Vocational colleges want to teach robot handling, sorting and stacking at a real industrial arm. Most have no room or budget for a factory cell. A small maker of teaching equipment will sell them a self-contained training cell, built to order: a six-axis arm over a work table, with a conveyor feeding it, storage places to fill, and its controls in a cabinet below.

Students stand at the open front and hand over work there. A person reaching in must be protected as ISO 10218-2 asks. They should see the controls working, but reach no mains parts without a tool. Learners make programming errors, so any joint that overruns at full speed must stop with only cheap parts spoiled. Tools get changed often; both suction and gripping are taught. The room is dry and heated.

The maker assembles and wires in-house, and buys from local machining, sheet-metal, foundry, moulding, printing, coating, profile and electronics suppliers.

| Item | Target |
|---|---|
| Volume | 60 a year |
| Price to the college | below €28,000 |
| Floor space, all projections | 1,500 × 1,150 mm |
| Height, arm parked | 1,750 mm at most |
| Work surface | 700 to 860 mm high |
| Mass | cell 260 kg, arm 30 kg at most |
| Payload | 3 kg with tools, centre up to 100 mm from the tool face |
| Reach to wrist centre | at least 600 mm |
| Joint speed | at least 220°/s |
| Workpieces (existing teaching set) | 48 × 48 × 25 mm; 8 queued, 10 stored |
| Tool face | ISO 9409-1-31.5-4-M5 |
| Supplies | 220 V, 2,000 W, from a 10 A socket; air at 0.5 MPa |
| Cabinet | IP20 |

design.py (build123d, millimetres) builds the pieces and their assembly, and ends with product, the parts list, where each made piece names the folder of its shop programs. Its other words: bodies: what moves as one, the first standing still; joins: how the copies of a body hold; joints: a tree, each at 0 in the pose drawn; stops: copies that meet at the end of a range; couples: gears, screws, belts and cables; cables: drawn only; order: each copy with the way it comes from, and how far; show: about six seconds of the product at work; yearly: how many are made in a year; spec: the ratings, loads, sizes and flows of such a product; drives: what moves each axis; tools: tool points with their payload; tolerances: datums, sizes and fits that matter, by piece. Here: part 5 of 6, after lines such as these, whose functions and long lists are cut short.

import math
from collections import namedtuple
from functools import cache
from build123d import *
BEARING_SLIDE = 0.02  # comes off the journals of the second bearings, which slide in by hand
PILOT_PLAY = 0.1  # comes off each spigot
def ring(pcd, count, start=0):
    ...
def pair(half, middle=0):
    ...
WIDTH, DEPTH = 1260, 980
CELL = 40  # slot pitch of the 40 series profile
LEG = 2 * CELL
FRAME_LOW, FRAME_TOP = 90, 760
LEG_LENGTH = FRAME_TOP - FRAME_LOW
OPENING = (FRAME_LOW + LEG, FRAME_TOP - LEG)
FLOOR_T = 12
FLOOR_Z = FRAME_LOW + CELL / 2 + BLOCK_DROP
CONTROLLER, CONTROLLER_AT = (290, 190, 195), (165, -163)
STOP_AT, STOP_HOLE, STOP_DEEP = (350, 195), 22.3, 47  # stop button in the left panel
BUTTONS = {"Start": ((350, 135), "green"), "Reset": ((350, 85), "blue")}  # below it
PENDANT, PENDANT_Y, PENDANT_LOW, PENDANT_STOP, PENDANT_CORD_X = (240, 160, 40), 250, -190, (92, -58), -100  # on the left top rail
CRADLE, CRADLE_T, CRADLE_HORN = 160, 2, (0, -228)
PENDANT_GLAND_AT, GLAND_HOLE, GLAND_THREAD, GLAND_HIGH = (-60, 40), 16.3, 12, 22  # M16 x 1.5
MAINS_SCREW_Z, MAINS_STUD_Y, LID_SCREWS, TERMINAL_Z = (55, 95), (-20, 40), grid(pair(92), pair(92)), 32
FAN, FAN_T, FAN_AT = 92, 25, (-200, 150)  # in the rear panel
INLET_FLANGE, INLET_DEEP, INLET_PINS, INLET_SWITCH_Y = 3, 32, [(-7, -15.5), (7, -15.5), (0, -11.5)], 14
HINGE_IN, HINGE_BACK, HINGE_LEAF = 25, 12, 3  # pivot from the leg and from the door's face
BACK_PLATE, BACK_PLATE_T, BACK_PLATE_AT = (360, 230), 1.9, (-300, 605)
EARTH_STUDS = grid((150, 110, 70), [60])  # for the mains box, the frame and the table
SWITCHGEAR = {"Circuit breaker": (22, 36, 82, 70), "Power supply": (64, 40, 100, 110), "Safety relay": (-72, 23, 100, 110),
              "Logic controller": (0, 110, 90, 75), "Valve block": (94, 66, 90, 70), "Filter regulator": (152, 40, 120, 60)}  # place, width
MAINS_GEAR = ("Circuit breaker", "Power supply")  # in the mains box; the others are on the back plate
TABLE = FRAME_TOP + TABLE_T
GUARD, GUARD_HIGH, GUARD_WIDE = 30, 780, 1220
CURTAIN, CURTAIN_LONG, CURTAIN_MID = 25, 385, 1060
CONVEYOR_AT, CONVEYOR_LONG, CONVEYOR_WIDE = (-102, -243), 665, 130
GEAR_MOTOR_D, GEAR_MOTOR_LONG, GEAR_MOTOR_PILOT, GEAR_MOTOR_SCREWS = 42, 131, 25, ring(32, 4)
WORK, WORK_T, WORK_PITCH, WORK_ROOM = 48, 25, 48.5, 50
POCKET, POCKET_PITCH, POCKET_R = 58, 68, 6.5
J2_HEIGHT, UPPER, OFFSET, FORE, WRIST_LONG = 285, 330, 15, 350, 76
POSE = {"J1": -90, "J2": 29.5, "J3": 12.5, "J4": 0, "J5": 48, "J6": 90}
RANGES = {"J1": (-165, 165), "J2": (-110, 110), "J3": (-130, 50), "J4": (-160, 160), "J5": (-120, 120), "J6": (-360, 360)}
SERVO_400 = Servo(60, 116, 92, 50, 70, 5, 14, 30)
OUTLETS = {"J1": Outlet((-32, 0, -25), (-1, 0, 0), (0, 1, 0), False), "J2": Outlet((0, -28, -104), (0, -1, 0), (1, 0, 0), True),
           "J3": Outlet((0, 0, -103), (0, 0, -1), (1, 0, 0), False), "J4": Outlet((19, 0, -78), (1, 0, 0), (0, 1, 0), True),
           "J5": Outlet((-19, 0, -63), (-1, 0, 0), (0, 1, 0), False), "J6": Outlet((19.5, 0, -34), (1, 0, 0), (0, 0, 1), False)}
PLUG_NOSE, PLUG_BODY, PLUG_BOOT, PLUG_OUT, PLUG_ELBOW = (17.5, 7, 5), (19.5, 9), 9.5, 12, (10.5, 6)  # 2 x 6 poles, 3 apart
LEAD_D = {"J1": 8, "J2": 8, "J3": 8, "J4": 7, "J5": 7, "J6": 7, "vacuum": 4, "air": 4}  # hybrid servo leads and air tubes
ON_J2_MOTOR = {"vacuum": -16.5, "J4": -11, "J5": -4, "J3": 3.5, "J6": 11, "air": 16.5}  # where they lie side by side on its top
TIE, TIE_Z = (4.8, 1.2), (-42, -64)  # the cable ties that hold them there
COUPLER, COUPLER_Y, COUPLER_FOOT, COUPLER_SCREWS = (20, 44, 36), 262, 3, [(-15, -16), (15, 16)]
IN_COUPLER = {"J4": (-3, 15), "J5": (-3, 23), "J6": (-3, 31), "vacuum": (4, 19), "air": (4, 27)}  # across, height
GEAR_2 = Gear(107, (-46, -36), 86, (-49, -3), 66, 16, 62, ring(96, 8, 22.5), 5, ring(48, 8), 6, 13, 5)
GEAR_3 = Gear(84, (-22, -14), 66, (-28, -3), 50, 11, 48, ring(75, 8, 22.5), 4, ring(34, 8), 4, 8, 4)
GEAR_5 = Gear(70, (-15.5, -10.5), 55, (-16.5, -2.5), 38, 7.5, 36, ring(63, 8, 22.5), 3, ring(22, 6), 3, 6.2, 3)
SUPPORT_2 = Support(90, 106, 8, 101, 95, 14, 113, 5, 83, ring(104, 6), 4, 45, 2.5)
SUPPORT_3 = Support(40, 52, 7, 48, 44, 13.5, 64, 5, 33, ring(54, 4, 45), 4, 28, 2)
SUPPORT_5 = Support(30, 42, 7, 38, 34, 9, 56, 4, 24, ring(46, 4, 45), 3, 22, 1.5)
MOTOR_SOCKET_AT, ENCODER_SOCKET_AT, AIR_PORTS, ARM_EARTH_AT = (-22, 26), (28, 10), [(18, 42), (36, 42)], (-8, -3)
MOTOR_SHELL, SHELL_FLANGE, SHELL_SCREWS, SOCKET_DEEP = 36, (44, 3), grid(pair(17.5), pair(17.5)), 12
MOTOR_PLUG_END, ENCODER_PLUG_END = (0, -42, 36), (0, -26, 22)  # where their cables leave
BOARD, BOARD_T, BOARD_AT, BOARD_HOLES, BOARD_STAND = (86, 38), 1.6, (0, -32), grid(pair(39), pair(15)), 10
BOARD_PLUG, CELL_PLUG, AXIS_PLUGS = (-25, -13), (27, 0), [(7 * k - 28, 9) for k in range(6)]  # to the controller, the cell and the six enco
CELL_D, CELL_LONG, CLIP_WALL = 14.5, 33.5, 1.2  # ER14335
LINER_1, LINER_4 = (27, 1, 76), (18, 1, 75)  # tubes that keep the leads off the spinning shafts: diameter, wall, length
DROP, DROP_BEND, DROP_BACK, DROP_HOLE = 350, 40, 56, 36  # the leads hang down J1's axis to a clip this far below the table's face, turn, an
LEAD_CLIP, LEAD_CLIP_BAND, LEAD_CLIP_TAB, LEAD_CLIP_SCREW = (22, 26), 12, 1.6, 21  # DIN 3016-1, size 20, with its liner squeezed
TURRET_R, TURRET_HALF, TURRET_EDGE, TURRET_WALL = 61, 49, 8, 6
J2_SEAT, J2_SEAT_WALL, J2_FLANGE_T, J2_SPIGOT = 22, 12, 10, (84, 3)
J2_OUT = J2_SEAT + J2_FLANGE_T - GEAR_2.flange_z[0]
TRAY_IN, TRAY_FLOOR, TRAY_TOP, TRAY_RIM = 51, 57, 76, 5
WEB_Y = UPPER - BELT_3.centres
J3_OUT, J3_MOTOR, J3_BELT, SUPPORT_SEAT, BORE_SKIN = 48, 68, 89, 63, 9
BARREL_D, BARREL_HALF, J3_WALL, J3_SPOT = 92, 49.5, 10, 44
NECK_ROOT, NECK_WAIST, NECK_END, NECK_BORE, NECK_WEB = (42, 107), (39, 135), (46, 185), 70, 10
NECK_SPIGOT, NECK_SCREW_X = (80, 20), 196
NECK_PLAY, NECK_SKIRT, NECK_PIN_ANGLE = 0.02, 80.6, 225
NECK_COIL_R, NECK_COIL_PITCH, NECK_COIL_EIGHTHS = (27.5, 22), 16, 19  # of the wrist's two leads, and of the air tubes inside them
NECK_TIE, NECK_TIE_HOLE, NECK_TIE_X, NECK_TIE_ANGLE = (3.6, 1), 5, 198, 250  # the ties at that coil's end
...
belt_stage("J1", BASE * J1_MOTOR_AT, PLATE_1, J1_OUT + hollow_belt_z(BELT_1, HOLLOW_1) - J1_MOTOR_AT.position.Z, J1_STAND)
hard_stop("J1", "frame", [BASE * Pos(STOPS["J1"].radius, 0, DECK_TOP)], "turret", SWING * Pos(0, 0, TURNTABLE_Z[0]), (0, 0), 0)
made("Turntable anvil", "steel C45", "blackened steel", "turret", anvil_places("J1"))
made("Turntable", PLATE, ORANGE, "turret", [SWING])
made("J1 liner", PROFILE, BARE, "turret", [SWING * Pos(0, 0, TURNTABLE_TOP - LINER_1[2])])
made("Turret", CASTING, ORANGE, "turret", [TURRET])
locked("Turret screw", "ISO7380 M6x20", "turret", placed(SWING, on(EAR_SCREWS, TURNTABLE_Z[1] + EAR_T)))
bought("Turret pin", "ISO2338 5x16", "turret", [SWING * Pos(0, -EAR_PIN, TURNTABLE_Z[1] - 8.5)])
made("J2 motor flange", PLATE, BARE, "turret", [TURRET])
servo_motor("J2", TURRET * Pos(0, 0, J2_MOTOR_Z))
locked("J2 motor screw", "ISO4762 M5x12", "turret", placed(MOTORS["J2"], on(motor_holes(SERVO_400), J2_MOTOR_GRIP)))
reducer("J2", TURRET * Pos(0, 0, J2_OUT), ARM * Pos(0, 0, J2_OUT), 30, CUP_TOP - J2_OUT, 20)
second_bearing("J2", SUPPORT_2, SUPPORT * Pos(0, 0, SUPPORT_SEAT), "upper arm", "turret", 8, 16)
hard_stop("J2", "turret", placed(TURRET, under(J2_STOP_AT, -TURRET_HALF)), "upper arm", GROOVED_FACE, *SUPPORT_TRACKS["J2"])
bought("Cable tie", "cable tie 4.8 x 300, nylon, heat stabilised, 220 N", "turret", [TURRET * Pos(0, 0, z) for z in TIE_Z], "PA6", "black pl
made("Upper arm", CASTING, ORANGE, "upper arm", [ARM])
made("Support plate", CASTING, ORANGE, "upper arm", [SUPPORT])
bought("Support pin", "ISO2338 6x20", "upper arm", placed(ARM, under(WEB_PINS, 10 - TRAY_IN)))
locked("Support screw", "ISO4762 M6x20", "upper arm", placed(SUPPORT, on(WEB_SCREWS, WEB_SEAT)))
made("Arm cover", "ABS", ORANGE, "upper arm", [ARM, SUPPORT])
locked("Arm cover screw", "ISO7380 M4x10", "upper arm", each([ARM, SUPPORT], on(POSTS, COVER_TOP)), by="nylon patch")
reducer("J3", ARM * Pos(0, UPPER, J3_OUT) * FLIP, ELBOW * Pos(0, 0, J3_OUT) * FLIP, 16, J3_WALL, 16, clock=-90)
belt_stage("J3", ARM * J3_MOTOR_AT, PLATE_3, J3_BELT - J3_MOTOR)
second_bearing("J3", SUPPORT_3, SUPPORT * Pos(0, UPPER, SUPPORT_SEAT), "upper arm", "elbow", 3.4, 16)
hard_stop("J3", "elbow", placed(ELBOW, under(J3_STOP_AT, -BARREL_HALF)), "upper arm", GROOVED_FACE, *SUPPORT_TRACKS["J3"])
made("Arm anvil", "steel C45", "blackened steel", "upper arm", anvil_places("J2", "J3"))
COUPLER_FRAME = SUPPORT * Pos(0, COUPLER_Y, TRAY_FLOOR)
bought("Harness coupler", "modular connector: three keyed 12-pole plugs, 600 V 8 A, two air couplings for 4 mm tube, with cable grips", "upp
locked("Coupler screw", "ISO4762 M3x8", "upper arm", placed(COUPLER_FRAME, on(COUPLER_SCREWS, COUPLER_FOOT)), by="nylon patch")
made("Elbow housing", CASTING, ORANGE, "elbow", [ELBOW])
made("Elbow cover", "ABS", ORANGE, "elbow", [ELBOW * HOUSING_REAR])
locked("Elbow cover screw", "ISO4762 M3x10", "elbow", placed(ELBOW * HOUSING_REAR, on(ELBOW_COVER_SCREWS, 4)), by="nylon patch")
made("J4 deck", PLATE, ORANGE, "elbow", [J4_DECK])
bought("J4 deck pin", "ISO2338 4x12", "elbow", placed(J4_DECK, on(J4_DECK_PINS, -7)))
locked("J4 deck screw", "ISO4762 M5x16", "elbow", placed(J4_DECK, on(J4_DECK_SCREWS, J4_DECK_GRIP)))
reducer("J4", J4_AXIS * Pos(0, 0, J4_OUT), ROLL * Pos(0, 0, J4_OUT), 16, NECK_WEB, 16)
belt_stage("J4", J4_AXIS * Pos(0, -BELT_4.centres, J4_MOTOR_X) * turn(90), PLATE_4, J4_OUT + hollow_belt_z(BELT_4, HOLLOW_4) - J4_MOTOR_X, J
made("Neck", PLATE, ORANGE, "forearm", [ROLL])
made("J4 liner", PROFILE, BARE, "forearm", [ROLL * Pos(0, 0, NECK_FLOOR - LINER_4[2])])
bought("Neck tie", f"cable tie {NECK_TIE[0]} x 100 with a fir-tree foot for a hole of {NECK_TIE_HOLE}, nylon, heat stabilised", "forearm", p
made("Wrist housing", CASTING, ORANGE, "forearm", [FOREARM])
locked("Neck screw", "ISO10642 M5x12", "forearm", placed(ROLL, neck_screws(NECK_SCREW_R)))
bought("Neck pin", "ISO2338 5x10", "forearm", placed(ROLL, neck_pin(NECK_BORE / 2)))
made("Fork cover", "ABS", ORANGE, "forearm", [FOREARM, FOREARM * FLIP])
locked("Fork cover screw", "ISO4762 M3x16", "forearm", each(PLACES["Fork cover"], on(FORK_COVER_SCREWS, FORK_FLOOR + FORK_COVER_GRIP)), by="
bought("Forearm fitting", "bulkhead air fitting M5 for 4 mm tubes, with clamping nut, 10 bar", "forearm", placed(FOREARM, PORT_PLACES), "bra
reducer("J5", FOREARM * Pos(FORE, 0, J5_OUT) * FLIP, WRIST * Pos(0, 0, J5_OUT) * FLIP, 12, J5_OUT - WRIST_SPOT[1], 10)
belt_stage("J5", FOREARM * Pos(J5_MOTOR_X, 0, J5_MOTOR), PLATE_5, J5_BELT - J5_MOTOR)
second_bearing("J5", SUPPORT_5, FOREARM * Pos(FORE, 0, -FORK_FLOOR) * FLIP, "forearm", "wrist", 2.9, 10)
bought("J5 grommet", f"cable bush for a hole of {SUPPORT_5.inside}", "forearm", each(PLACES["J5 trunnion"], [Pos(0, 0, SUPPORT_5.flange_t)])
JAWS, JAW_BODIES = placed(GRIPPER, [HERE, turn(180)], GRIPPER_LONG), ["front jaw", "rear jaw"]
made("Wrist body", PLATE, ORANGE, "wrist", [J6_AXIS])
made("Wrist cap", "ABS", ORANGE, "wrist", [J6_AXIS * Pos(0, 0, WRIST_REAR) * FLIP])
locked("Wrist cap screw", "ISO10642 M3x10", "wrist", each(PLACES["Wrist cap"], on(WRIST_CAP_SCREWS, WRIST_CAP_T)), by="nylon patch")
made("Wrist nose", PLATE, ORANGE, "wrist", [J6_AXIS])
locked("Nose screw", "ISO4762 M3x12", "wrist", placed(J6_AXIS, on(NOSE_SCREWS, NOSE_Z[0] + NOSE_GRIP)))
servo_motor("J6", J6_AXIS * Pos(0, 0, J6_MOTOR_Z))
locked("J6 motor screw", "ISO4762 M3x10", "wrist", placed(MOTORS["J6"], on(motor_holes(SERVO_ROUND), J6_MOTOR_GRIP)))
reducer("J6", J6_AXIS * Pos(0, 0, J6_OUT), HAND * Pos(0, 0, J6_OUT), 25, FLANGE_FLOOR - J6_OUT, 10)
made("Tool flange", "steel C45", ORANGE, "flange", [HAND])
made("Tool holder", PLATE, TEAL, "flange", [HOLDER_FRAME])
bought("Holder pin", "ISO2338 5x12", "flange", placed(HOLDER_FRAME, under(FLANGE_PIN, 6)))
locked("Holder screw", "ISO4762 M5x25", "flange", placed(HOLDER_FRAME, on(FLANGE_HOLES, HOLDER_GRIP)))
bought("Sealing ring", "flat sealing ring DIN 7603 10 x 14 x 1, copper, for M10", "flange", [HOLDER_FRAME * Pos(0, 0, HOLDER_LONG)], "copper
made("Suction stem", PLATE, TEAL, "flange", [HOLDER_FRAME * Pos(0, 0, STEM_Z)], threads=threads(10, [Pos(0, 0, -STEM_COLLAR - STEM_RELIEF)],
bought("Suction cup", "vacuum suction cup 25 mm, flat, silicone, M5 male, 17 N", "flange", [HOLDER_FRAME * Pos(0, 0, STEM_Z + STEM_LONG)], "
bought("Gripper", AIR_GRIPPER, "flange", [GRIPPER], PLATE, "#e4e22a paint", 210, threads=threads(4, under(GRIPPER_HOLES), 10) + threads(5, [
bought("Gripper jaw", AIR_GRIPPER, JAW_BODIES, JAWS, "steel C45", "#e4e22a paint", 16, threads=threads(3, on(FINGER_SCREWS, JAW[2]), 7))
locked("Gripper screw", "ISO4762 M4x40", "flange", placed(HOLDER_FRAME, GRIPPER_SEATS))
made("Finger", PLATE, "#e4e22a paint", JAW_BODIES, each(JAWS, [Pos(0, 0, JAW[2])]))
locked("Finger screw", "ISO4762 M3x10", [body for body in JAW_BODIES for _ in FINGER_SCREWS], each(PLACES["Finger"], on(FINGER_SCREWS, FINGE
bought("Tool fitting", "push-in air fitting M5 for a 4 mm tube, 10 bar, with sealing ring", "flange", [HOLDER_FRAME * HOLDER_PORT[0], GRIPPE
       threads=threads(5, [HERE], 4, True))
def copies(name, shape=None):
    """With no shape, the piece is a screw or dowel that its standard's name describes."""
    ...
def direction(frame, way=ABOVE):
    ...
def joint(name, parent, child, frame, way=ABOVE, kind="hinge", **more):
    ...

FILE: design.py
# The ranges are the arm's own. In the cell, safety-rated zones in the controller keep it off the guard and the conveyor.
AXES = {"J1": (BASE, ABOVE), "J2": (TURRET, BELOW), "J3": (ELBOW, BELOW), "J4": (J4_AXIS, ABOVE), "J5": (WRIST, BELOW), "J6": (J6_AXIS, ABOVE)}
JOINTS, COUPLES, AXIS_DRIVES = [], [], []
for axis, drive in DRIVES.items():
    frame, way = AXES[axis]
    first = f"{axis} input" if axis in BELTS else f"{axis} rotor"
    JOINTS += [joint(axis, drive.fixed, drive.moving, frame, way, range=[end - POSE[axis] for end in RANGES[axis]]), joint(first, drive.fixed, first, REDUCERS[axis], (0, 0, -1 if axis == "J2" else 1))]
    COUPLES.append({"follows": first, "drive": axis, "ratio": -drive.ratio, "between": [f"{axis} wave generator-1", f"{axis} flexspline-1"], "unit": True})
    if axis in BELTS:
        JOINTS.append(joint(f"{axis} rotor", drive.fixed, f"{axis} rotor", MOTORS[axis], way))
        COUPLES.append({"follows": f"{axis} rotor", "drive": first, "between": [f"{axis} motor pulley-1", f"{axis} pulley-1"], "belt": f"{axis} belt-1"})
    AXIS_DRIVES.append({"joint": axis, "by": [f"{axis} motor-1", f"{axis} rotor-1"], "rated": drive.rated, "peak": drive.peak, "speed": drive.speed, "brake": True})

# A door opens until its face meets the rounded corner of the leg.
LEG_CORNER = Vector(HINGE_IN + 2, HINGE_BACK - 2)
DOOR_SWING = 180 - math.degrees(math.asin((HINGE_BACK + 2) / LEG_CORNER.length) + math.atan2(LEG_CORNER.Y, LEG_CORNER.X))
JOINTS += [joint("belt", "frame", "drive roller", DRIVE_AXIS), joint("idler", "frame", "idler", IDLER_AXIS),
           *(joint(body, "flange", body, jaw, WEST, "slide", range=[0, JAW_STROKE]) for body, jaw in zip(JAW_BODIES, JAWS)),
           # The doors swing by hand, and the magnetic catch holds them shut
           *(joint(body, "frame", body, pivot, way, range=[0, DOOR_SWING], holds_by="hand") for body, pivot, way in zip(DOOR_BODIES, PIVOTS[::2], (BELOW, ABOVE)))]
COUPLES.append({"follows": "idler", "drive": "belt", "between": ["Idler roller-1", "Drive roller-1"], "belt": "Conveyor belt-1"})


def reach(spot, lift):
    """The joint values that set the cup on a block at this spot, or lift above it."""
    x, y, z = spot.position - BASE.position
    out, up = math.hypot(x, y), z + WORK_T + lift + TOOL_LONG - J2_HEIGHT
    far, fore = math.hypot(out, up), math.hypot(FORE, OFFSET)
    j1 = math.degrees(math.atan2(y, x))
    j2 = 90 - math.degrees(math.atan2(up, out) + math.acos((UPPER**2 + far**2 - fore**2) / (2 * UPPER * far)))
    j3 = 90 + math.degrees(math.atan2(OFFSET, FORE) - math.acos((UPPER**2 + fore**2 - far**2) / (2 * UPPER * fore)))
    angles = {"J1": j1, "J2": j2, "J3": j3, "J4": 0, "J5": 90 - j2 - j3, "J6": POSE["J6"] + j1 - POSE["J1"]}
    return {axis: round(angle - POSE[axis], 2) for axis, angle in angles.items()}


FREE_POCKET = IN_TRAY[1] * Pos(0, POCKET_PITCH)
SHOW = [{"move": {**reach(ON_BELT[-1], 70), "belt": 360}, "seconds": 0.8},
        {"move": reach(ON_BELT[-1], 0.5), "seconds": 0.4},
        {"move": reach(ON_BELT[-1], 90), "seconds": 0.4},
        {"move": {**reach(FREE_POCKET, 60), "belt": 720}, "seconds": 0.8},
        {"move": reach(FREE_POCKET, 0.5), "seconds": 0.4},
        {"move": reach(FREE_POCKET, 120), "seconds": 0.4},
        {"move": {"J1": -25, "J2": -30, "J3": -15, "J4": 90, "J5": 30, "J6": -200}, "seconds": 1.1},
        {"move": {"J4": -75, "J6": 170, **{jaw: JAW_STROKE for jaw in JAW_BODIES}}, "seconds": 1.1},
        {"move": {name: 0 for name in (*DRIVES, *JAW_BODIES)}, "seconds": 1}]


# ================================================================ how it holds, and goes together
def every(*names):
    """A piece's name stands for all its copies."""
    names = [FULL_NAMES.get(name, name) for name in names]
    return [copy for name in names for copy in ([f"{name}-{k + 1}" for k in range(len(PLACES[name]))] if name in PLACES else [name])]


def some(name, *numbers):
    return [f"{name}-{number}" for number in numbers]


def place_of(copy):
    name, _, number = copy.rpartition("-")
    return PLACES[name][int(number) - 1]


def joined(how, pieces, hosts):
    """hosts: one for all copies, or one for each."""
    pieces, hosts = every(*pieces), every(*hosts)
    return [[piece, hosts[k * len(hosts) // len(pieces)], how] for k, piece in enumerate(pieces)]


def put(*names, way=ABOVE, travel=60, then=()):
    """Each copy comes from way in its own frame; those that come the same way share a step. then: further moves outward, in the product's frame."""
    steps = {}
    for copy in every(*names):
        steps.setdefault(direction(place_of(copy), way), []).append(copy)
    return [{"put": names, **({"path": [tuple(Vector(way) * travel), *then]} if then else {"from": way, "travel": travel})} for way, names in steps.items()]


def first(*names):
    return [{"put": every(*names)}]


def wound(*names):
    # The belts are endless, and are slipped over their wheels while these stand slack
    return [{"put": every(*names), "in_place": "wound"}]


def group(name, steps, way=ABOVE, travel=150, frame=HERE, path=None):
    """Built on the bench, then brought in from way in the frame."""
    how = {"path": [direction(frame, move) for move in path]} if path else {"from": direction(frame, way), "travel": travel}
    return [{"group": name, "steps": steps}, {"put": [f"@{name}"], **how}]


BLOCKS = every(*(f"{colour} block" for colour in WORK_COLOURS))
LOW_VOLTAGE_GEAR = [name for name in SWITCHGEAR if name not in MAINS_GEAR]
JOINS = [*joined("clamp", ["Panel block"], ["Leg-1", "Leg-2", "Leg-3", "Short leg-1", "Leg-2", "Leg-3"]),
         *joined("clamp", ["Edge block"], ["Long rail-2", "Rear top rail-1"] * 2), *joined("rests", ["Pendant"], ["Pendant cradle"]), *joined("press", ["Post pin"], ["Left front post", "Right front post"]),
         *joined("clamp", some("Floor block", 1, 2, 3, 4, 5, 6), ["Long rail"]), *joined("clamp", some("Floor block", 7, 8), some("Side rail", 1, 2)),
         # Switchgear and cell sit in sprung clips that are sold for them
         *joined("clamp", MAINS_GEAR, ["Mains box"]), *joined("clamp", LOW_VOLTAGE_GEAR, ["Mounting rail"]), *joined("clamp", ["Encoder cell"], ["Cell clip"]),
         *joined("press", ["Rail cap"], ["Front top rail"]), *joined("press", ["Guard cap"], ["Side sill", "Side top bar"]),
         *joined("press", ["Arm grommet", "Belt grommet", "Curtain grommet", "Drop grommet", "Base pin", "Tray pin"], ["Table"]),
         *joined("press", ["Support pin"], ["Upper arm"]), *joined("press", ["J4 deck pin"], ["Elbow housing"]), *joined("press", ["Holder pin"], ["Tool holder"]),
         *joined("press", ["J1 deck pin", "Turret pin", "Neck pin"], ["Base", "Turntable", "Neck"]),
         *joined("press", ["J1 stop pin", "J2 stop pin", "J3 stop pin"], ["J1 deck", "Turret", "Elbow housing"]),
         # A spot of soft adhesive keeps each anvil from rattling, and shears when the pin strikes.
         *joined("glue", ["Turntable anvil", "Arm anvil"], ["J1 buffer", "J2 buffer", "J3 buffer"]), *joined("glue", ["Turntable anvil"], ["Turntable"]), *joined("glue", ["Arm anvil"], ["Support plate"]),
         *joined("tie", ["Cable tie"], ["J2 motor"]), *joined("press", ["Neck tie"], ["Neck"]),
         *joined("press", ["J5 grommet"], ["J5 trunnion"]), *joined("glue", ["Cell clip"], ["Battery hatch"]),
         *joined("press", ["J2 sealing cap", "J6 sealing cap"], ["J2 flexspline", "J6 flexspline"]),
         *joined("glue", ["Door pull"], ["Door"]), *joined("glue", ["Hinge knuckle"], ["Door"]), *joined("glue", ["Strike plate"], ["Door"]),
         *joined("glue", ["J1 liner", "J4 liner"], ["Turntable", "Neck"]),
         *joined("rests", ["Tray layer", "Tray"], ["Table", "Tray layer"]),
         *([copy, "Tray-1" if place_of(copy) in IN_TRAY else "Conveyor belt-1", "rests"] for copy in BLOCKS)]


def rail_with_screws(copy, *nuts):
    """The heads of its end screws, and its nuts, slide into the slots."""
    screws = [f"Rail screw-{k + 1}" for k, (owner, _) in enumerate(RAIL_SCREWS) if owner == copy]
    return first(copy) + put(*screws, travel=25) + [step for nut_copy in nuts for step in put(nut_copy, way=EAST, travel=WIDTH)]

def leg_with_foot(k, leg):
    return (first(leg) + put(f"Foot plate-{k}") + put(*some("Foot plate screw", *range(4 * k - 3, 4 * k + 1)))
            + group(f"foot {k}", first(f"Foot-{k}") + put(f"Foot nut-{k}", way=BELOW, travel=70), BELOW, 60))


def guard_wall(name, sill, posts, numbers, front=()):
    """front: the front post and its pin."""
    pinned = group(front[0].lower(), first(front[0]) + put(front[1]), travel=10) if front else []
    return group(name, first(sill) + pinned + [step for post in posts for step in put(post, travel=10)] + put(*some("Sill screw", *numbers)), travel=GUARD_HIGH)


def earth_studs(*numbers):
    return [step for part in ("stud", "lock washer", "lug", "nut") for step in put(*some(f"Earth {part}", *numbers), travel=20, then=[(0, -200, 0)] * (numbers[0] > len(EARTH_STUDS)))]


def unit(axis):
    parts = ("reducer housing", "flexspline", "wave generator", "input bearing inner ring", "input bearing outer ring")
    return [f"{axis} {part}" for part in parts if f"{axis} {part}" in PLACES]


def cup_unit(axis):
    return put(*unit(axis)) + put(f"{axis} hub screw") + put(f"{axis} sealing cap")


def motor_on_plate(axis):
    hub = ABOVE if axis in HOLLOWS else BELOW
    return (first(f"{axis} motor", f"{axis} rotor") + put(f"{axis} motor plate") + put(f"{axis} motor screw")
            + put(f"{axis} motor pulley", way=hub) + put(f"{axis} motor pulley set screw", travel=10))


def cartridge(axis):
    """Deck, reducer, pulleys, motor and belt, set on the bench."""
    return (first(f"{axis} deck") + put(*unit(axis)) + put(f"{axis} reducer screw") + put(f"{axis} pulley", way=BELOW) + put(f"{axis} pulley screw") + put(f"{axis} standoff")
            + group(f"{axis} motor", motor_on_plate(axis), BELOW, 60, MOTORS[axis]) + put(f"{axis} plate screw") + wound(f"{axis} belt"))


def side_belt(axis):
    return (group(f"{axis} motor", motor_on_plate(axis), ABOVE, 130, MOTORS[axis]) + put(f"{axis} plate screw")
            + put(f"{axis} pulley", way=BELOW) + put(f"{axis} pulley set screw", travel=10) + wound(f"{axis} belt"))


def bearing(axis):
    return put(f"{axis} wave washer", travel=110) + put(f"{axis} bearing inner ring", f"{axis} bearing balls", f"{axis} bearing outer ring", travel=110)


def buffer_packs(anvil_name, joints, frame):
    """Each buffer is bonded between its two anvils on the bench, and goes into its window with them."""
    return [step for k, tube in enumerate(every(*(f"{axis} buffer" for axis in joints)))
            for step in group(f"pack of {tube}", first(tube) + put(*some(anvil_name, 2 * k + 1, 2 * k + 2), way=BELOW, travel=10), BELOW, 30, frame)]


def earthed(name):
    return put(f"{name} lock washer") + put(f"{name} lug") + put(f"{name} screw")


def door(k):
    knuckles, leaves = some("Hinge knuckle", 2 * k - 1, 2 * k), some("Hinge leaf", 2 * k - 1, 2 * k)
    steps = first(f"Door-{k}") + put(f"Door pull-{k}") + put(f"Strike plate-{k}") + put(*knuckles, way=NORTH) + put(*leaves, way=BELOW)
    return group(DOOR_BODIES[k - 1], steps, SOUTH, 80)


OUT_AT_FRONT = (0, -DEPTH, 0)
PANEL_BUTTONS = ("Stop", *BUTTONS)
CABINET_ORDER = [
    *leg_with_foot(1, "Short leg-1"),
    *(step for k in (1, 2, 3) for step in group(f"leg {k}", leg_with_foot(k + 1, f"Leg-{k}"))),
    *group("front rail", rail_with_screws("Long rail-1", "Twin nut-1", "Twin nut-3"), travel=LEG_LENGTH),
    *(step for rail_copy in ("Long rail-2", "Side rail-1", "Side rail-2") for step in group(rail_copy.lower(), rail_with_screws(rail_copy), travel=LEG_LENGTH)),
    *put("Floor block", way=WEST),
    *group("floor", first("Floor") + put("Controller") + put("Controller washer") + put("Controller screw"), travel=LEG_LENGTH), *put("Floor washer"), *put("Floor screw"),
    *group("right top rail", rail_with_screws("Side rail-3", *some("Slot nut", 4, 5))),
    *group("top frame", [
        *rail_with_screws("Rear top rail-1"), *put(*some("Slot nut", 1, 2, 3), way=EAST, travel=WIDTH), *put("Slot nut-14", way=WEST, travel=WIDTH), *put(*some("Slot nut", 12, 13), way=WEST, travel=WIDTH),
        *(step for k in (1, 2) for step in group(f"cross rail {k}", rail_with_screws(f"Cross rail-{k}", *some("Slot nut", *range(3 * k + 3, 3 * k + 6), 2 * k + 13, 2 * k + 14), *["Twin nut-7"] * (k == 2)), EAST, WIDTH)),
        *group("front top rail", rail_with_screws("Front top rail-1", *some("Twin nut", 4, 5, 2)), EAST, WIDTH), *put("Rail cap")]),
    *group("left top rail", rail_with_screws("Left top rail-1", "Twin nut-6")), *put("Tie screw", travel=100),
    *group("switchgear", first("Back plate") + earth_studs(1, 2, 3) + put("Mounting rail") + put("Mounting rail screw") + put("Mounting rail nut")
           + [step for name in LOW_VOLTAGE_GEAR for step in put(name, way=EAST, travel=BACK_PLATE[0] + 40)], path=[(0, -100, 0), (0, 0, 400)]), *put("Back plate screw"), *earthed("Frame earth"),
    *group("mains box", first("Mains box") + earth_studs(4, 5) + put("Mains inlet") + put("Inlet screw") + put("Inlet washer", travel=140) + put("Inlet nut", travel=140)
           + put(*some("Cable gland", 1, 2)) + put(*some("Gland nut", 1, 2), travel=20, then=[OUT_AT_FRONT]), path=[(0, 0, -20), OUT_AT_FRONT]),
    *put("Mains box screw", travel=30, then=[OUT_AT_FRONT]), *(step for name in MAINS_GEAR[::-1] for step in put(name, way=WEST, travel=SWITCHGEAR[name][0] + 25, then=[OUT_AT_FRONT])),
    *put("Mains box lid", travel=DEPTH), *put("Lid screw", travel=DEPTH), *put("Edge block", way=WEST, travel=20, then=[(0, 100, 0)]),
    *group("lead bracket", first("Lead bracket") + put("Lead clip") + put("Clip screw") + put("Clip nut"), path=[(0, 0, -20), OUT_AT_FRONT]), *put("Bracket screw", travel=30, then=[OUT_AT_FRONT]),
    *(step for k, side in enumerate((EAST, WEST, NORTH)) for step in put(*some("Panel block", *range(4 * k + 1, 4 * k + 5)), way=WEST, travel=20, then=[tuple(Vector(side) * 100)])), *put("Right panel"),
    *group("left panel", first("Left panel") + put("Cable gland-3", *(f"{name} button" for name in PANEL_BUTTONS)) + put("Gland nut-3", *(f"{name} button nut" for name in PANEL_BUTTONS))
           + put(*(f"{name} contacts" for name in PANEL_BUTTONS), way=BELOW), WEST),
    *put("Pendant cradle"), *put("Cradle screw"), *put("Pendant", "Pendant stop", way=NORTH, travel=20, then=[(-80, 0, 0)]),
    # By now the controller's leads are plugged in
    *put("Controller plug guard", travel=DEPTH), *put("Controller guard screw", travel=DEPTH),
    *group("rear panel", first("Rear panel") + put("Fan", way=BELOW) + put("Fan guard") + put("Fan screw", "Air inlet") + put("Fan nut", "Air inlet nut"), NORTH),
    *put("Panel washer"), *put("Panel screw"), *put("Door catch"), *put("Catch screw"), *door(1), *door(2), *put("Hinge screw", travel=60, then=[(0, 150, 0), (0, 0, LEG_LENGTH)]),
    *group("table", first("Table") + earthed("Table earth")), *put("Table screw"), *put("Arm grommet", "Belt grommet", "Curtain grommet", "Drop grommet", "Base pin", "Tray pin", travel=100)]

WRIST_ORDER = [
    *first("Wrist housing"), *group("wrist body", first("Wrist body") + put("Wrist cap") + put("Wrist cap screw") + bearing("J5"), EAST, 120, FOREARM),
    *put(*unit("J5"), way=BELOW), *put("J5 reducer screw"), *put("J5 output screw", travel=110), *side_belt("J5"), *put("J5 motor plug"),
    *group("nose", first("Wrist nose") + put("J6 motor", "J6 rotor", way=BELOW) + put("J6 motor screw") + cup_unit("J6") + put("J6 reducer screw"), ABOVE, 110, J6_AXIS),
    *put("Nose screw"), *put("J6 motor plug"), *put("J5 trunnion"), *put("J5 trunnion screw", "J5 grommet"), *put("Tool flange"), *put("J6 output screw"), *put("Forearm fitting")]

ARM_ORDER = [
    *put("Base"), *put("Base screw"),
    *group("J1 cartridge", cartridge("J1"), frame=BASE, path=[(0, 0, 3.5), (25.5, 0, 0), (0, 0, 200)]), *put("J1 deck screw", "J1 deck pin", "J1 stop pin"),
    *group("turntable", first("Turntable") + buffer_packs("Turntable anvil", ["J1"], SWING) + put("Turret pin"), travel=60), *put("J1 output screw"), *put("J1 liner", travel=100), *put("Turret", way=NORTH), *put("Turret screw"),
    *group("J2 drive", first("J2 motor flange") + put("J2 motor", "J2 rotor", way=BELOW) + put("J2 motor screw") + cup_unit("J2"), ABOVE, 180, TURRET), *put("J2 reducer screw"),
    *bearing("J2"), *put("J2 stop pin"), *put("Cable tie-1", way=BELOW, travel=80), *put("Cable tie-2", way=BELOW), *put("J2 motor plug", travel=10, then=[(60, 0, 0)]),
    *group("upper arm", first("Upper arm") + put(*unit("J3"), way=BELOW) + put("J3 reducer screw") + side_belt("J3") + put("J3 motor plug")
           + group("elbow housing", first("Elbow housing") + put("J4 deck pin", "J3 stop pin"), BELOW, 120, ELBOW) + put("J3 output screw", travel=120) + bearing("J3"), ABOVE, 200, ARM),
    # The trunnions line the support plate up on the two bearings. Only then is it screwed tight, and reamed and pinned to the web.
    *put("J2 output screw"), *group("support plate", first("Support plate") + buffer_packs("Arm anvil", ["J2", "J3"], SUPPORT) + put("Harness coupler") + put("Coupler screw"), ABOVE, 60, SUPPORT),
    *put("J2 trunnion", "J3 trunnion"), *put("J2 trunnion screw", "J3 trunnion screw"), *put("Support screw"), *put("Support pin"),
    *group("J4 cartridge", cartridge("J4"), ABOVE, 160, J4_AXIS), *put("J4 deck screw"), *put("J4 motor plug", travel=6, then=[direction(ELBOW, (-80, 0, 0))]),
    *put("Neck"), *put("J4 output screw", travel=120), *put("J4 liner", travel=190), *put("Neck tie", way=BELOW, travel=10, then=[direction(ROLL, (0, 0, 60))]),
    *group("wrist", WRIST_ORDER, EAST, 60, FOREARM), *put("Neck screw", "Neck pin", travel=20),
    *put("Fork cover"), *put("Fork cover screw"), *put("Elbow cover"), *put("Elbow cover screw"), *put("Arm cover"), *put("Arm cover screw"),
    *put("J1 motor plug"), *group("connector plate", first("Connector plate") + put("Motor socket", "Encoder socket", "Air union", "Board standoff") + put("Socket screw") + earthed("Arm earth") + put("Encoder board") + put("Board screw"), ABOVE, 60, REAR),
    *put("Connector plate screw"), *put("Motor plug", "Encoder plug"), *put("Motor plug guard"), *put("Motor guard screw"),
    *group("hatch", first("Battery hatch") + put("Cell clip") + put("Encoder cell"), ABOVE, 40, BASE * HATCH_FACE), *put("Hatch screw"),
    *group("tools", first("Tool holder") + put("Holder pin") + put("Gripper", "Gripper jaw") + put("Gripper screw") + put("Finger") + put("Finger screw") + put("Tool fitting"), ABOVE, 30, HAND),
    *put("Holder screw", travel=85, then=[(0, -400, 0)]), *put("Sealing ring", travel=20), *put("Suction stem", travel=20), *put("Suction cup", travel=20)]


def roller_bearing(k):
    return put(f"Roller bearing inner ring-{k}", f"Roller bearing outer ring-{k}")


CONVEYOR_ORDER = [
    *first("Rear side plate"), *put("Block sensor"),
    *group("drive roller", first("Drive roller") + roller_bearing(1) + roller_bearing(2), SOUTH),
    *group("idler", first("Idler roller") + put("Idler axle", travel=120) + roller_bearing(3) + roller_bearing(4), SOUTH),
    *put("Slider bed", way=SOUTH), *wound("Conveyor belt"), *put("Front side plate", way=SOUTH),
    *put("Conveyor stand", way=BELOW), *put("Stand screw"), *put("End cover"), *put("End cover screw", "Tension screw"),
    *group("guide", first("Top guide") + put("Magazine") + put("Magazine screw")), *put("Guide screw"), *put("Coupling"), *put("Roller set screw"),
    *group("belt motor", first("Motor mount") + put("Belt motor", "Belt motor shaft", way=BELOW) + put("Belt motor screw"), NORTH, 60), *put("Mount screw", travel=140), *put("Motor set screw"),
    *put(*(copy for copy in BLOCKS if place_of(copy) in ON_BELT))]

ORDER = [
    *CABINET_ORDER, *ARM_ORDER, *group("conveyor", CONVEYOR_ORDER, path=[(0, 0, 5), (0, -400, 0)]), *put("Stand anchor", travel=20),
    *put("Tray layer-1", travel=80), *put("Tray layer-2"), *put("Tray"), *put(*(copy for copy in BLOCKS if place_of(copy) in IN_TRAY)),
    *guard_wall("left guard", "Side sill-1", ["Side corner post-1"], (1, 3), ("Left front post", "Post pin-1")),
    *guard_wall("right guard", "Side sill-2", ["Side corner post-2"], (2, 4), ("Right front post", "Post pin-2")),
    *guard_wall("rear guard", "Rear sill-1", every("Rear corner post", "Guard post"), (5, 6, 7, 8)), *put("Anchor washer"), *put("Guard anchor", "Corner screw"),
    *put("Side pane", "Rear pane", way=NORTH, travel=GUARD_HIGH), *put("Side top bar", way=SOUTH), *put("Rear top bar", way=SOUTH), *put("Top bar screw"), *put("Guard cap"),
    *put("Light curtain", way=EAST), *put("Curtain screw")]


# ================================================================ what is held closer than usual
def bolt_circle(support, z, y=0):
    return [{"at": (u, y + v, z), "position": 0.15} for u, v in support.holes]


def register(d, z, y=0):
    return {"at": (d / 2, y, z), "size": "H7", "position": 0.04}


def seat_floor(support, mouth_z):
    return {"at": ((support.outer + support.shoulder) / 4, 0, mouth_z + support.wide + support.wave), "place": 0.1}


TOLERANCES = {"Support plate": {"general": "ISO 2768-mK", "datums": [(0, UPPER / 2 - 60, TRAY_IN), (0, 0, TRAY_FLOOR), (0, UPPER, TRAY_FLOOR)], "features": [
    feature for support, y in ((SUPPORT_2, 0), (SUPPORT_3, UPPER))
    for feature in ({"at": (support.pilot / 2, y, TRAY_FLOOR), "size": "H7", "position": 0.06}, *bolt_circle(support, TRAY_FLOOR, y))]}}
for axis, support in (("J2", SUPPORT_2), ("J3", SUPPORT_3), ("J5", SUPPORT_5)):
    TOLERANCES[f"{axis} trunnion"] = {"datums": [(support.flange / 2 - 1, 0, 0), ((support.pilot - PILOT_PLAY) / 2, 0, -support.reach / 2)], "features": [
        {"at": ((support.bore - BEARING_SLIDE) / 2, 0, -support.reach - support.wide / 2), "size": "h6", "ra": 0.8}, *bolt_circle(support, support.flange_t / 2)]}
TOLERANCES["Upper arm"] = {"general": "ISO 2768-mK", "datums": [(0, WEB_Y + 20, -TRAY_IN), (GEAR_2.out / 2, 0, J2_OUT - 0.7), (GEAR_3.body / 2, UPPER, TRAY_FLOOR)], "features": [
    register(GEAR_2.out, J2_OUT - 0.7), register(GEAR_3.body, TRAY_FLOOR, UPPER), {"at": (10, 0, J2_OUT), "place": 0.1}, {"at": (GEAR_3.body / 2 + 5, UPPER, J3_SEAT), "place": 0.1}]}
TOLERANCES["Turret"] = {"general": "ISO 2768-mK", "datums": [(J2_SPIGOT[0] / 2 + 5, 0, J2_SEAT), (J2_SPIGOT[0] / 2, 0, J2_SEAT - 5)], "features": [
    register(J2_SPIGOT[0], J2_SEAT - 5), register(SUPPORT_2.outer, 4 - TURRET_HALF), seat_floor(SUPPORT_2, -TURRET_HALF)]}
TOLERANCES["Elbow housing"] = {"general": "ISO 2768-mK", "datums": [(5, 0, J3_OUT), (GEAR_3.out / 2, 0, J3_OUT + 0.5)], "features": [
    register(GEAR_3.out, J3_OUT + 0.5), register(SUPPORT_3.outer, 4 - BARREL_HALF), seat_floor(SUPPORT_3, -BARREL_HALF)]}
TOLERANCES["Wrist body"] = {"general": "ISO 2768-mK", "datums": [(-J5_OUT, 0, 0), (-J5_OUT - 0.5, GEAR_5.out / 2, 0)], "features": [
    {"at": at, "size": "H7", "position": 0.04} for at in ((-J5_OUT - 0.5, GEAR_5.out / 2, 0), (WRIST_HALF - 4, SUPPORT_5.outer / 2, 0))]}
TOLERANCES["Wrist housing"] = {"general": "ISO 2768-mK", "datums": [(FORE + GEAR_5.body / 2 + 4, 0, FORK_FLOOR), (FORE + GEAR_5.body / 2, 0, FORK_FLOOR - 4)], "features": [
    {"at": (FORE + GEAR_5.body / 2, 0, FORK_FLOOR - 4), "size": "H7", "position": 0.04}, {"at": (FORE + SUPPORT_5.pilot / 2, 0, 4 - FORK_FLOOR), "size": "H7", "position": 0.04},
    {"at": (NECK_END[1] + 3, NECK_SPIGOT[0] / 2, 0), "size": "H7"}]}
TOLERANCES["Neck"] = {"features": [{"at": ((NECK_SPIGOT[0] - NECK_PLAY) / 2, 0, NECK_END[1] + 3), "size": "h6"}]}
TOLERANCES["together"] = [["Upper arm", "Support plate"], ["Neck", "Wrist housing"], ["Base", "J1 deck"], ["Turntable", "Turret"]]

# Electrics
#   220 V, 10 A: inlet with fuse and main switch, circuit breaker, then the controller (2 kVA) and the power supply. All but the controller's cord is in the mains box, under its screwed lid.
#   Earth goes from the inlet to that box, from studs of their own on to the back plate, the frame and the table, and with the controller's cord and the motor cable to the arm.
#   310 V, in the controller: six servo stages, 2.8 A and 8.5 A peak for J1 and J2, 1.7 and 5 A for J3, 1.1 and 3 A for J4 to J6, through the motor cable and 31 poles of the M36 plug.
#   24 V, 3 A, in the controller: six brake outputs of 0.4 A, by the same cable. The pendant frees the brakes one by one.
#   5 V, 1 A, in the controller: six absolute encoders on one bus, through the encoder cable, the M12 plug and the board. A 3.6 V cell on the hatch keeps their count when it is off;
#   a resistor on the board limits it to 36 mA, and a diode keeps it from being charged.
#   In the arm each motor has one hybrid lead for torsion, with 600 V ETFE cores: phases and earth (0.5 mm2 in the 8 mm leads, 0.34 mm2 in the 7 mm ones), a brake pair,
#   and five encoder cores in a screen of their own. Each plugs into its motor; those of the wrist and the air tubes also part at the coupler under the upper arm's cover.
#   The leads are threaded with their crimped contacts bare, which then latch into the plugs.
#   They are robot cable rated for a twist of 360 degrees a metre each way, greased in the liners, and clamped untwisted with each axis in the middle of its range.
#   24 V, 5 A, from the power supply: safety relay, logic controller and fan (0.13 A). The logic controller drives the belt motor (2.8 A) and the two valves,
#   reads the start button, the three block sensors and the belt motor's encoder, and talks to the controller. The controller feeds the pendant.
#   The stop buttons on the cabinet and the pendant, and the light curtain, open the safety relay. At once it cuts the belt motor's supply and has the motors ramp the arm down;
#   0.6 s later it cuts their torque, and the brakes close on a standing arm (stop category 1). Only the reset button and then the start button set the cell going again.
#   With the pendant's key at teaching, the arm moves at 250 mm/s at most, and only while the enabling switch is held.
#   Air, 0.5 MPa: inlet, filter regulator, valve block, then one tube to the gripper and one, from the ejector, to the cup.
def via(body, frame, *stations):
    """Stations of a cable, each a point and a heading in the frame."""
    return [[body, tuple((frame * Pos(*point)).position), direction(frame, tuple(Vector(heading).normalized()))] for point, heading in stations]


def bowed(before, body, frame, points, after):
    """Joins two runs of stations by a smooth way through points of the frame."""
    spots = [Vector(before[-1][1]), *((frame * Pos(*point)).position for point in points), Vector(after[0][1])]
    chords = [(b - a) / (b - a).length ** 2 for a, b in zip(spots, spots[1:])]
    return before + [[body, tuple(spot), tuple((back + ahead).normalized())] for spot, back, ahead in zip(spots[1:], chords, chords[1:])] + after


def cable(d, through, finish="black rubber"):
    return {"d": d, "finish": finish, "through": through}


TUBES, TUBE_D, TUBE_FINISH, EARTH_WIRE = ("vacuum", "air"), LEAD_D["air"], "clear", "green rubber"
IN_MOTOR_SOCKET = dict(zip(("J1", "J6", "J5", "J4", "J3", "J2"), ring(22, 6)))
IN_J1_LINER = {name: ring(16.4, 1, angle)[0] for name, angle in (("J2", 0), ("J3", 298), ("J4", 115), ("J5", 60), ("J6", 240), ("vacuum", 160), ("air", 195))}
PAST_J1_MOTOR = {"J3": 48, "J2": 57, "J6": 66, "J4": 82, "J5": 74, "vacuum": 78, "air": 84}  # heights
IN_BELT_GROMMET = ring(10, 4)
IN_ARM_GROMMET = [(0, 14), (12, -16), (-8, -17), (0, -17)]  # motor cable, encoder cable, air tubes
IN_J3_TRUNNION = {"J4": (2, -1), "J5": (9, 3), "J6": (2, 8), "vacuum": (-5, 1), "air": (-2, 13)}
IN_J4_LINER = {"J5": (3.8, 0), "air": (5, 90), "J6": (3.8, 180), "vacuum": (5, 270)}  # radius, and the angle by which each follows the first round the coil
INTO_COIL_ANGLE, INTO_COIL = -45, [(7, -3, 13), (15.5, 0.5, 23), (19.5, 10, 32.5), (15, 20, 41), (3.5, 27, 46)]  # from the liner's mouth
OUT_OF_COIL = {"J5": [(199, -23, -12), (204, -9, -24)], "J6": [(200, 23, 19), (208, -4, 28), (219, -21, 9), (227, -20, -17), (241, -17, -41)],
               "vacuum": [(197, -13, 17), (208, -20, 0), (226, -7, -1), (229, 10, 12)], "air": [(207, 5, -22), (218, 10, -16), (223, 16, -3)]}
ELBOW_LOOP = [(5, -3, -10), (11, 0, 16), (20, 21, 31), (27, 44, 18), (20, 43, -10), (4, 22, -19), (-10, 2, -10)]  # of the J4 lead, for the turns of J3
CHEEK_LOOP = [(269, -18, -50), (290, 0, -50), (284, 27, -48), (256, 31, -50), (241, 7, -54), (254, -18, -57), (283, -22, -54), (307, -10, -57), (334, -3, -55)]  # of the J6 lead, for those of J5
COIL_R, COIL_Z, COIL_PITCH, COIL_QUARTERS = 38, (66, 70.5), 9, (7, 5)  # of the two tool hoses


def behind_socket(x, y):
    return via("frame", MOTOR_SOCKET, ((x, y, -SOCKET_DEEP), BELOW))

def at_motor(axis):
    """Into the motor's plug."""
    return via(DRIVES[axis].fixed, PLACES[f"{axis} motor plug"][0], ((0, *PLUG_ELBOW), SOUTH) if OUTLETS[axis].angled else ((0, 0, PLUG_OUT), BELOW))


def at_coupler(name, end):
    across, high = IN_COUPLER[name]
    return via("upper arm", COUPLER_FRAME, ((across, end * COUPLER[1] / 2, high), NORTH))


def drop_loop(name, side):
    """Down through the table beside J1's axis, round, and up on the axis through the clip."""
    x, y, _ = Vector(*IN_J1_LINER[name]).normalized() * (LEAD_CLIP[0] - LEAD_D[name]) / 2
    low, high = pair(LEAD_CLIP_BAND, -DROP)
    return via("frame", BASE, *(((x, side * DROP_BACK - y, z), BELOW) for z in (2, OPENING[1] - TABLE)), ((x, 2 * side * DROP_BEND - y, low), BELOW),
               ((x, side * DROP_BEND, low - DROP_BEND + side * y), (0, -side, 0)), ((x, y, low), ABOVE), ((x, y, high), ABOVE))


def lower_lead(name):
    """From the connector plate through J1 and J2."""
    (x, y), level, tube = IN_J1_LINER[name], PAST_J1_MOTOR[name], name in TUBES
    side, on_motor = -1 if tube else 1, (SERVO_400.frame + LEAD_D[name]) / 2
    way = via("frame", PLACES["Air union"][TUBES.index(name)], ((0, 0, -18), BELOW)) if tube else behind_socket(*IN_MOTOR_SOCKET[name])
    way += via("frame", BASE, ((-90, side * 42, level + 16), (1, 0.1 * side, -0.5)), ((-45, side * 46, level - 4), (1, 0.2 * side, -0.5))) + drop_loop(name, side)
    way += via("turret", BASE, ((x, y, TURNTABLE_TOP - LINER_1[2] - 2), ABOVE), ((x, y, TURNTABLE_TOP), ABOVE))
    if name == "J2":
        return way + via("turret", TURRET, ((0, -on_motor - 30, -x), NORTH), ((0, -on_motor, TIE_Z[0] + 2), BELOW)) + at_motor(name)
    # They climb round the J2 motor, and leave it on top, in the middle of J2's range: so none winds round it. Tied there, they stay clear of the trunnion.
    across = ON_J2_MOTOR[name]
    hand, z = math.copysign(1, across), 5 - 8 * (abs(across) // 7)
    way += via("turret", TURRET, ((hand * 30, -44, z), (hand * 0.65, 0.75, 0)), ((hand * 44, 0, z), NORTH), ((hand * 21 + across / 2, 34, z - 6), (-hand * 0.75, 0.35, -0.52)),
               ((across, on_motor, TIE_Z[0] + 2), BELOW), ((across, on_motor, TIE_Z[1] - 3), BELOW))
    # The service loops in the upper arm straighten toward each end of that range.
    if name == "J3":
        return way + via("upper arm", ARM, ((8, 52, -92), (1, 0.8, 0)), ((49, 125, -84), NORTH), ((23, 166, -76), (-1, 0.25, 0.25))) + at_motor(name)
    aside, z = -IN_COUPLER[name][0], -TRAY_FLOOR - IN_COUPLER[name][1]
    start = Vector(across, on_motor).rotate(Axis.Z, POSE["J2"])
    return way + via("upper arm", ARM, ((start.X + 4, start.Y + 25, -91), (0.5, 1, 0)), ((36 + aside, 108, z), NORTH), ((aside - 42, 178, z), NORTH)) + at_coupler(name, -1)


def neck_coil(name):
    """Through the J4 liner into a heat-set coil, which winds up and opens with J4 as a clock spring does. A tie holds each lead at the coil's far end."""
    (r, angle), radius = IN_J4_LINER[name], NECK_COIL_R[name in TUBES]
    (x, y), = ring(2 * r, 1, INTO_COIL_ANGLE + angle)
    in_liner = via("elbow", J4_AXIS, ((x, y, NECK_FLOOR - LINER_4[2]), ABOVE), ((x, y, NECK_FLOOR), ABOVE))
    coil = []
    for k in range(-NECK_COIL_EIGHTHS, 1):
        coil += via("elbow" if k < -NECK_COIL_EIGHTHS / 2 else "forearm", ROLL * turn(angle + NECK_TIE_ANGLE + 45 * k),
                    ((radius, 0, NECK_TIE_X + NECK_COIL_PITCH * k / 8), (0, 2 * math.pi * radius, NECK_COIL_PITCH)))
    size = radius / NECK_COIL_R[0]
    return bowed(in_liner, "elbow", J4_AXIS * turn(angle), [(u * size, v * size, NECK_FLOOR + z) for u, v, z in INTO_COIL], coil)


def upper_lead(name):
    """From the coupler through J3, J4 and J5."""
    x, y = IN_J3_TRUNNION[name]
    way = at_coupler(name, 1) + via("upper arm", ARM, ((x, UPPER + y - 22, -TRAY_FLOOR - IN_COUPLER[name][1]), NORTH)) * (name == "J4")
    way += via("upper arm", ARM, ((x, UPPER + y, -50), ABOVE)) + via("elbow", ARM, ((x, UPPER + y, -38), ABOVE))
    if name == "J4":
        return bowed(way, "elbow", ELBOW, ELBOW_LOOP, at_motor(name))
    end = via("forearm", PORT_PLACES_ON_ARM[TUBES.index(name)], ((0, 0, -BARB_IN), ABOVE)) if name in TUBES else at_motor(name)
    return bowed(way + neck_coil(name), "forearm", FOREARM, OUT_OF_COIL[name] + CHEEK_LOOP * (name == "J6"), end)


def encoder_tail(k):
    """The screened encoder cores of a motor's lead part from it behind the socket, and plug into the board."""
    x, y = AXIS_PLUGS[k]
    return behind_socket(3 * k - 7.5, -15) + via("frame", REAR, (((MOTOR_SOCKET_AT[0] + x) / 2, -14, -32), (x - MOTOR_SOCKET_AT[0], -70, 0))) + via("frame", BOARD_FRAME, ((x, y, BOARD_T), BELOW))


def tool_hose(k):
    # A clear hose that bows past J5, and is heat-set into a loose coil round the flange; the coil closes onto it at the upper end of J6's range, and opens toward the lower
    way = via("forearm", PORT_PLACES_ON_ARM[k], ((0, 0, BARB_OUT), ABOVE))
    way += via("forearm", FOREARM, ((270, 66 + 5 * k, 56), (1, -0.3, 0.7)), ((340, 8 + 5 * k, 76), (1, -0.5, 0)), ((392 + 4 * k, 2 * k - 18, 64), (0.6, -0.6, -0.5)))
    for quarter in range(COIL_QUARTERS[k] + 1):
        way += via("wrist", J6_AXIS * turn(180 + 90 * quarter), ((COIL_R, 0, COIL_Z[k] + COIL_PITCH * quarter / 4), (0, 2 * math.pi * COIL_R, COIL_PITCH)))
    tail = (((32, 58, 104), (-0.5, 0.6, 0.6)), ((-66, -32, 98), (-0.6, -0.2, 0.8)))[k]
    return way + via("flange", HAND, tail) + via("flange", PLACES["Tool fitting"][k], ((0, 0, FITTING_HIGH + 4), BELOW), ((0, 0, 4), BELOW))


def through_gland(k, out=True):
    stations = [((0, 0, z), ABOVE if out else BELOW) for z in (-GLAND_THREAD, GLAND_HIGH)]
    return via("frame", GLANDS[k], *stations[::1 if out else -1])


def pendant_cord():
    """Hangs in three turns over the cradle's horn."""
    way = via("frame", CRADLE_FRAME, ((PENDANT_CORD_X, PENDANT_LOW, CRADLE_T + PENDANT[2] / 2), SOUTH))
    for z in (7, 16, 25):
        way += via("frame", CRADLE_FRAME, ((-75, -335, z), SOUTH), ((0, -410, z), EAST), ((75, -335, z), NORTH), ((27, CRADLE_HORN[1] + 8, z), (-0.5, 1, 0)), ((0, CRADLE_HORN[1] + 25, z + 1), WEST),
                   ((-27, CRADLE_HORN[1] + 8, z + 2), (-0.5, -1, 0)))
    way += via("frame", CRADLE_FRAME, ((-65, -325, 36), SOUTH), ((20, -390, 50), EAST), ((175, -290, 72), (0.4, 1, 0)))
    return way + through_gland(2, False) + fixed(((-400, 330, 440), (1, 0.6, 0)), ((-100, 378, 410), (1, 0, -0.6))) + to_controller(5)


def terminal(name, along, end, out=True):
    """On the top (end = 1) or bottom of a unit on the mounting rail."""
    return via("frame", PLACES[name][0], ((along, end * SWITCHGEAR[name][2] / 2, TERMINAL_Z), (0, end if out else -end, 0)))


def jumper(first_unit, first_at, second_unit, second_at, end):
    apart = SWITCHGEAR[second_unit][0] - SWITCHGEAR[first_unit][0]
    bow = via("frame", PLACES[first_unit][0], (((first_at + apart + second_at) / 2, end * 74, TERMINAL_Z), (apart, 0, 0)))
    return terminal(first_unit, first_at, end) + bow + terminal(second_unit, second_at, end, False)


def at_lug(name, k=0, m=5, out=True):
    return via("frame", PLACES[f"{name} lug"][k], ((lug_tip(m), 0, 2), EAST if out else WEST))


def fixed(*stations):
    return via("frame", HERE, *stations)


def controller_plug(k):
    x, z = CONTROLLER_PLUGS[k]
    return via("frame", CONTROLLER_FRAME, ((x, CONTROLLER[1] / 2 + 25, z), SOUTH))


def to_controller(k):
    """Down the rear panel, and along the floor."""
    x = CONTROLLER_AT[0] + CONTROLLER_PLUGS[k][0]
    return fixed(((x, 330, FLOOR_Z + FLOOR_T + 10), SOUTH), ((x, 120, FLOOR_Z + FLOOR_T + 10), SOUTH)) + controller_plug(k)


def through_table(point, dx=0, dy=0):
    return fixed(((point[0] + dx, point[1] + dy, TABLE), BELOW), ((point[0] + dx, point[1] + dy, FRAME_TOP - 10), BELOW))


def from_conveyor(k):
    """Through the table, and under it to the logic controller."""
    return (through_table(BELT_GROMMET, *IN_BELT_GROMMET[k]) + fixed(((100, 270 + 6 * k, 655), (-1, 0.5, 0)), ((-200, 360 + 6 * k, 662), (-1, 0.5, 0)))
            + terminal("Logic controller", 45 - 10 * k, 1, False))


def sensor_lead(sensor, k):
    (x, y), far = IN_BELT_GROMMET[k], sensor.position.X < CONVEYOR_AT[0]
    return via("frame", sensor, ((0, 0, 16), ABOVE)) + fixed(((sensor.position.X + 20 * far, sensor.position.Y + 70, TABLE + 4), (2 * far, 1, 0)),
                                                            ((BELT_GROMMET[0] + x, BELT_GROMMET[1] + y - 30, TABLE + 24), NORTH)) + from_conveyor(k)


PORT_PLACES_ON_ARM = PLACES["Forearm fitting"]
CABLES = [
    *(cable(LEAD_D[name], route(name), TUBE_FINISH if name in TUBES else "black rubber") for route, names in ((lower_lead, IN_J1_LINER), (upper_lead, IN_COUPLER)) for name in names),
    cable(LEAD_D["J1"], behind_socket(*IN_MOTOR_SOCKET["J1"]) + at_motor("J1")),
    *(cable(TUBE_D, tool_hose(k), TUBE_FINISH) for k in range(len(TUBES))),
    cable(4, via("frame", ENCODER_SOCKET, ((0, 0, -SOCKET_DEEP), BELOW)) + via("frame", REAR, ((2, -8, -40), (-1, -0.5, 0))) + via("frame", BOARD_FRAME, ((*BOARD_PLUG, BOARD_T), BELOW))),
    *(cable(3, encoder_tail(k)) for k in range(len(AXIS_PLUGS))),
    *(cable(d, via("frame", plug, (end, SOUTH)) + through_table(ARM_GROMMET, *spot) + fixed(((-150 + 20 * k, 380, 420), BELOW)) + to_controller(k))
      for k, (d, plug, end, spot) in enumerate(((16, MOTOR_SOCKET, MOTOR_PLUG_END, IN_ARM_GROMMET[0]), (6, ENCODER_SOCKET, ENCODER_PLUG_END, IN_ARM_GROMMET[1])))),
    *(cable(TUBE_D, via("frame", union, ((0, 0, 22), ABOVE), ((0, -24 - 4 * k, 54 - 10 * k), SOUTH)) + through_table(ARM_GROMMET, *IN_ARM_GROMMET[2 + k]) + terminal("Valve block", 20 - 20 * k, 1, False), TUBE_FINISH)
      for k, union in enumerate(PLACES["Air union"])),
    cable(TUBE_D, via("frame", AIR_INLET, ((0, 0, -18), BELOW)) + fixed(((-145, 420, 290), ABOVE)) + terminal("Filter regulator", 10, -1, False), TUBE_FINISH),
    cable(TUBE_D, jumper("Filter regulator", -10, "Valve block", 15, -1), TUBE_FINISH),
    cable(7, via("frame", INLET_FRAME, ((0, INLET_SWITCH_Y, -INLET_DEEP), BELOW)) + via("frame", MAINS, ((-22, -62, 62), (1, -0.2, 0))) + terminal("Circuit breaker", -8, -1, False)),
    cable(3, via("frame", INLET_FRAME, ((*INLET_PINS[2], -INLET_DEEP), BELOW)) + at_lug("Earth", 3, out=False), EARTH_WIRE),
    cable(3, at_lug("Earth", 4) + at_lug("Earth", out=False), EARTH_WIRE),
    cable(3, at_lug("Earth", 1) + via("frame", BACK, ((EARTH_STUDS[0][0], 110, 14), EAST)) + at_lug("Frame earth", m=8, out=False), EARTH_WIRE),
    cable(3, at_lug("Earth", 2) + at_lug("Table earth", out=False), EARTH_WIRE),
    cable(3, behind_socket(-14, -7) + via("frame", REAR, ((-38, 8, -20), SOUTH)) + at_lug("Arm earth", out=False), EARTH_WIRE),
    cable(2, via("frame", PLACES["Encoder cell"][0], ((0, 0, CELL_LONG / 2), ABOVE)) + via("frame", BASE, ((-96, -44, 46), (-0.6, 0.6, -0.5))) + via("frame", BOARD_FRAME, ((*CELL_PLUG, BOARD_T), BELOW))),
    cable(7, terminal("Circuit breaker", 8, -1) + through_gland(0) + to_controller(4)),
    cable(4, jumper("Circuit breaker", 0, "Power supply", 0, 1)),
    cable(5, terminal("Power supply", 8, -1) + through_gland(1) + fixed(((20, 420, 410), WEST), ((-300, 420, 440), (-1, 0, 0.3))) + terminal("Safety relay", -6, -1, False)),
    cable(4, jumper("Safety relay", 6, "Logic controller", -45, -1)),
    cable(4, jumper("Logic controller", 45, "Valve block", -20, -1)),
    cable(3, terminal("Logic controller", 25, -1) + fixed(((-160, 432, 445), (1, 0, -0.2)), ((130, 465, 450), (1, 0, 0.3))) + via("frame", FAN_FRAME, ((0, -FAN / 2, -15), NORTH))),
    cable(5, terminal("Safety relay", 0, -1) + fixed(((-300, 400, 470), EAST), ((-100, 400, 430), (1, 0, -0.6))) + to_controller(2)),
    cable(5, terminal("Logic controller", 0, -1) + fixed(((-240, 390, 460), EAST), ((-100, 390, 420), (1, 0, -0.6))) + to_controller(3)),
    cable(4, via("frame", STOP_FRAME, ((0, 0, -STOP_DEEP), BELOW)) + fixed(((-540, -280, 668), NORTH), ((-500, 330, 668), NORTH)) + terminal("Safety relay", -7, 1, False)),
    *(cable(4, via("frame", PLACES[f"{button} button"][0], ((0, 0, -STOP_DEEP), BELOW)) + fixed(((-530 + 6 * k, -250, 660), NORTH), ((-490 + 6 * k, 320, 668), NORTH)) + terminal(unit_name, along, 1, False))
      for k, (button, unit_name, along) in enumerate((("Reset", "Safety relay", -3.5), ("Start", "Logic controller", -45)))),
    cable(8, pendant_cord()),
    *(cable(5, via("frame", curtain, ((CURTAIN / 2, 0, (k - 0.5) * CURTAIN_LONG), (0, 0, 2 * k - 1))) + through_table(spot)
            + fixed(((spot[0] + 10 - 30 * k, spot[1] + 90, 668), NORTH), ((spot[0] + 30 - 130 * k, 310 - 80 * k, 668), (0.4 - 2.4 * k, 1, 0)), ((-400 + 100 * k, 370, 672), (1 - 2 * k, 0.5, 0))) + terminal("Safety relay", 7 * k, 1, False))
      for k, (curtain, spot) in enumerate(zip(CURTAINS, CURTAIN_HOLES))),
    cable(5, via("frame", GEAR_MOTOR, ((0, 0, -GEAR_MOTOR_LONG), BELOW), ((-28, 0, -GEAR_MOTOR_LONG - 18), WEST)) + from_conveyor(3)),
    *(cable(3, sensor_lead(sensor, 2 - k)) for k, sensor in enumerate(PLACES["Block sensor"]))]

if __name__ == "__main__":
    assembly = Compound(children=[
        *copies("Short leg", make_short_leg()),  # Short leg
        *copies("Leg", make_leg()),  # Leg
        *copies("Foot plate", make_foot_plate()),  # Foot plate
        *copies("Foot plate screw"),  # Foot plate screw
        *copies("Foot", make_foot()),  # Foot
        *copies("Foot nut", nut(16, 24, 8)),  # Foot nut
        *copies("Long rail", make_long_rail()),  # Long rail
        *copies("Side rail", make_side_rail()),  # Side rail
        *copies("Rear top rail", make_rear_top_rail()),  # Rear top rail
        *copies("Front top rail", make_front_top_rail()),  # Front top rail
        *copies("Left top rail", make_left_top_rail()),  # Left top rail
        *copies("Cross rail", make_cross_rail()),  # Cross rail
        *copies("Rail screw"),  # Rail screw
        *copies("Tie screw"),  # Tie screw
        *copies("Rail cap", end_cap((CELL, LEG), slotted_section(1, 2)[1][:4])),  # Rail cap
        *copies("Right panel", make_right_panel()),  # Right panel
        *copies("Left panel", make_left_panel()),  # Left panel
        *copies("Rear panel", make_rear_panel()),  # Rear panel
        *copies("Floor", make_floor()),  # Floor
        *copies("Panel block", make_panel_block()),  # Panel block
        *copies("Edge block", make_panel_block()),  # Edge block
        *copies("Floor block", make_panel_block()),  # Floor block
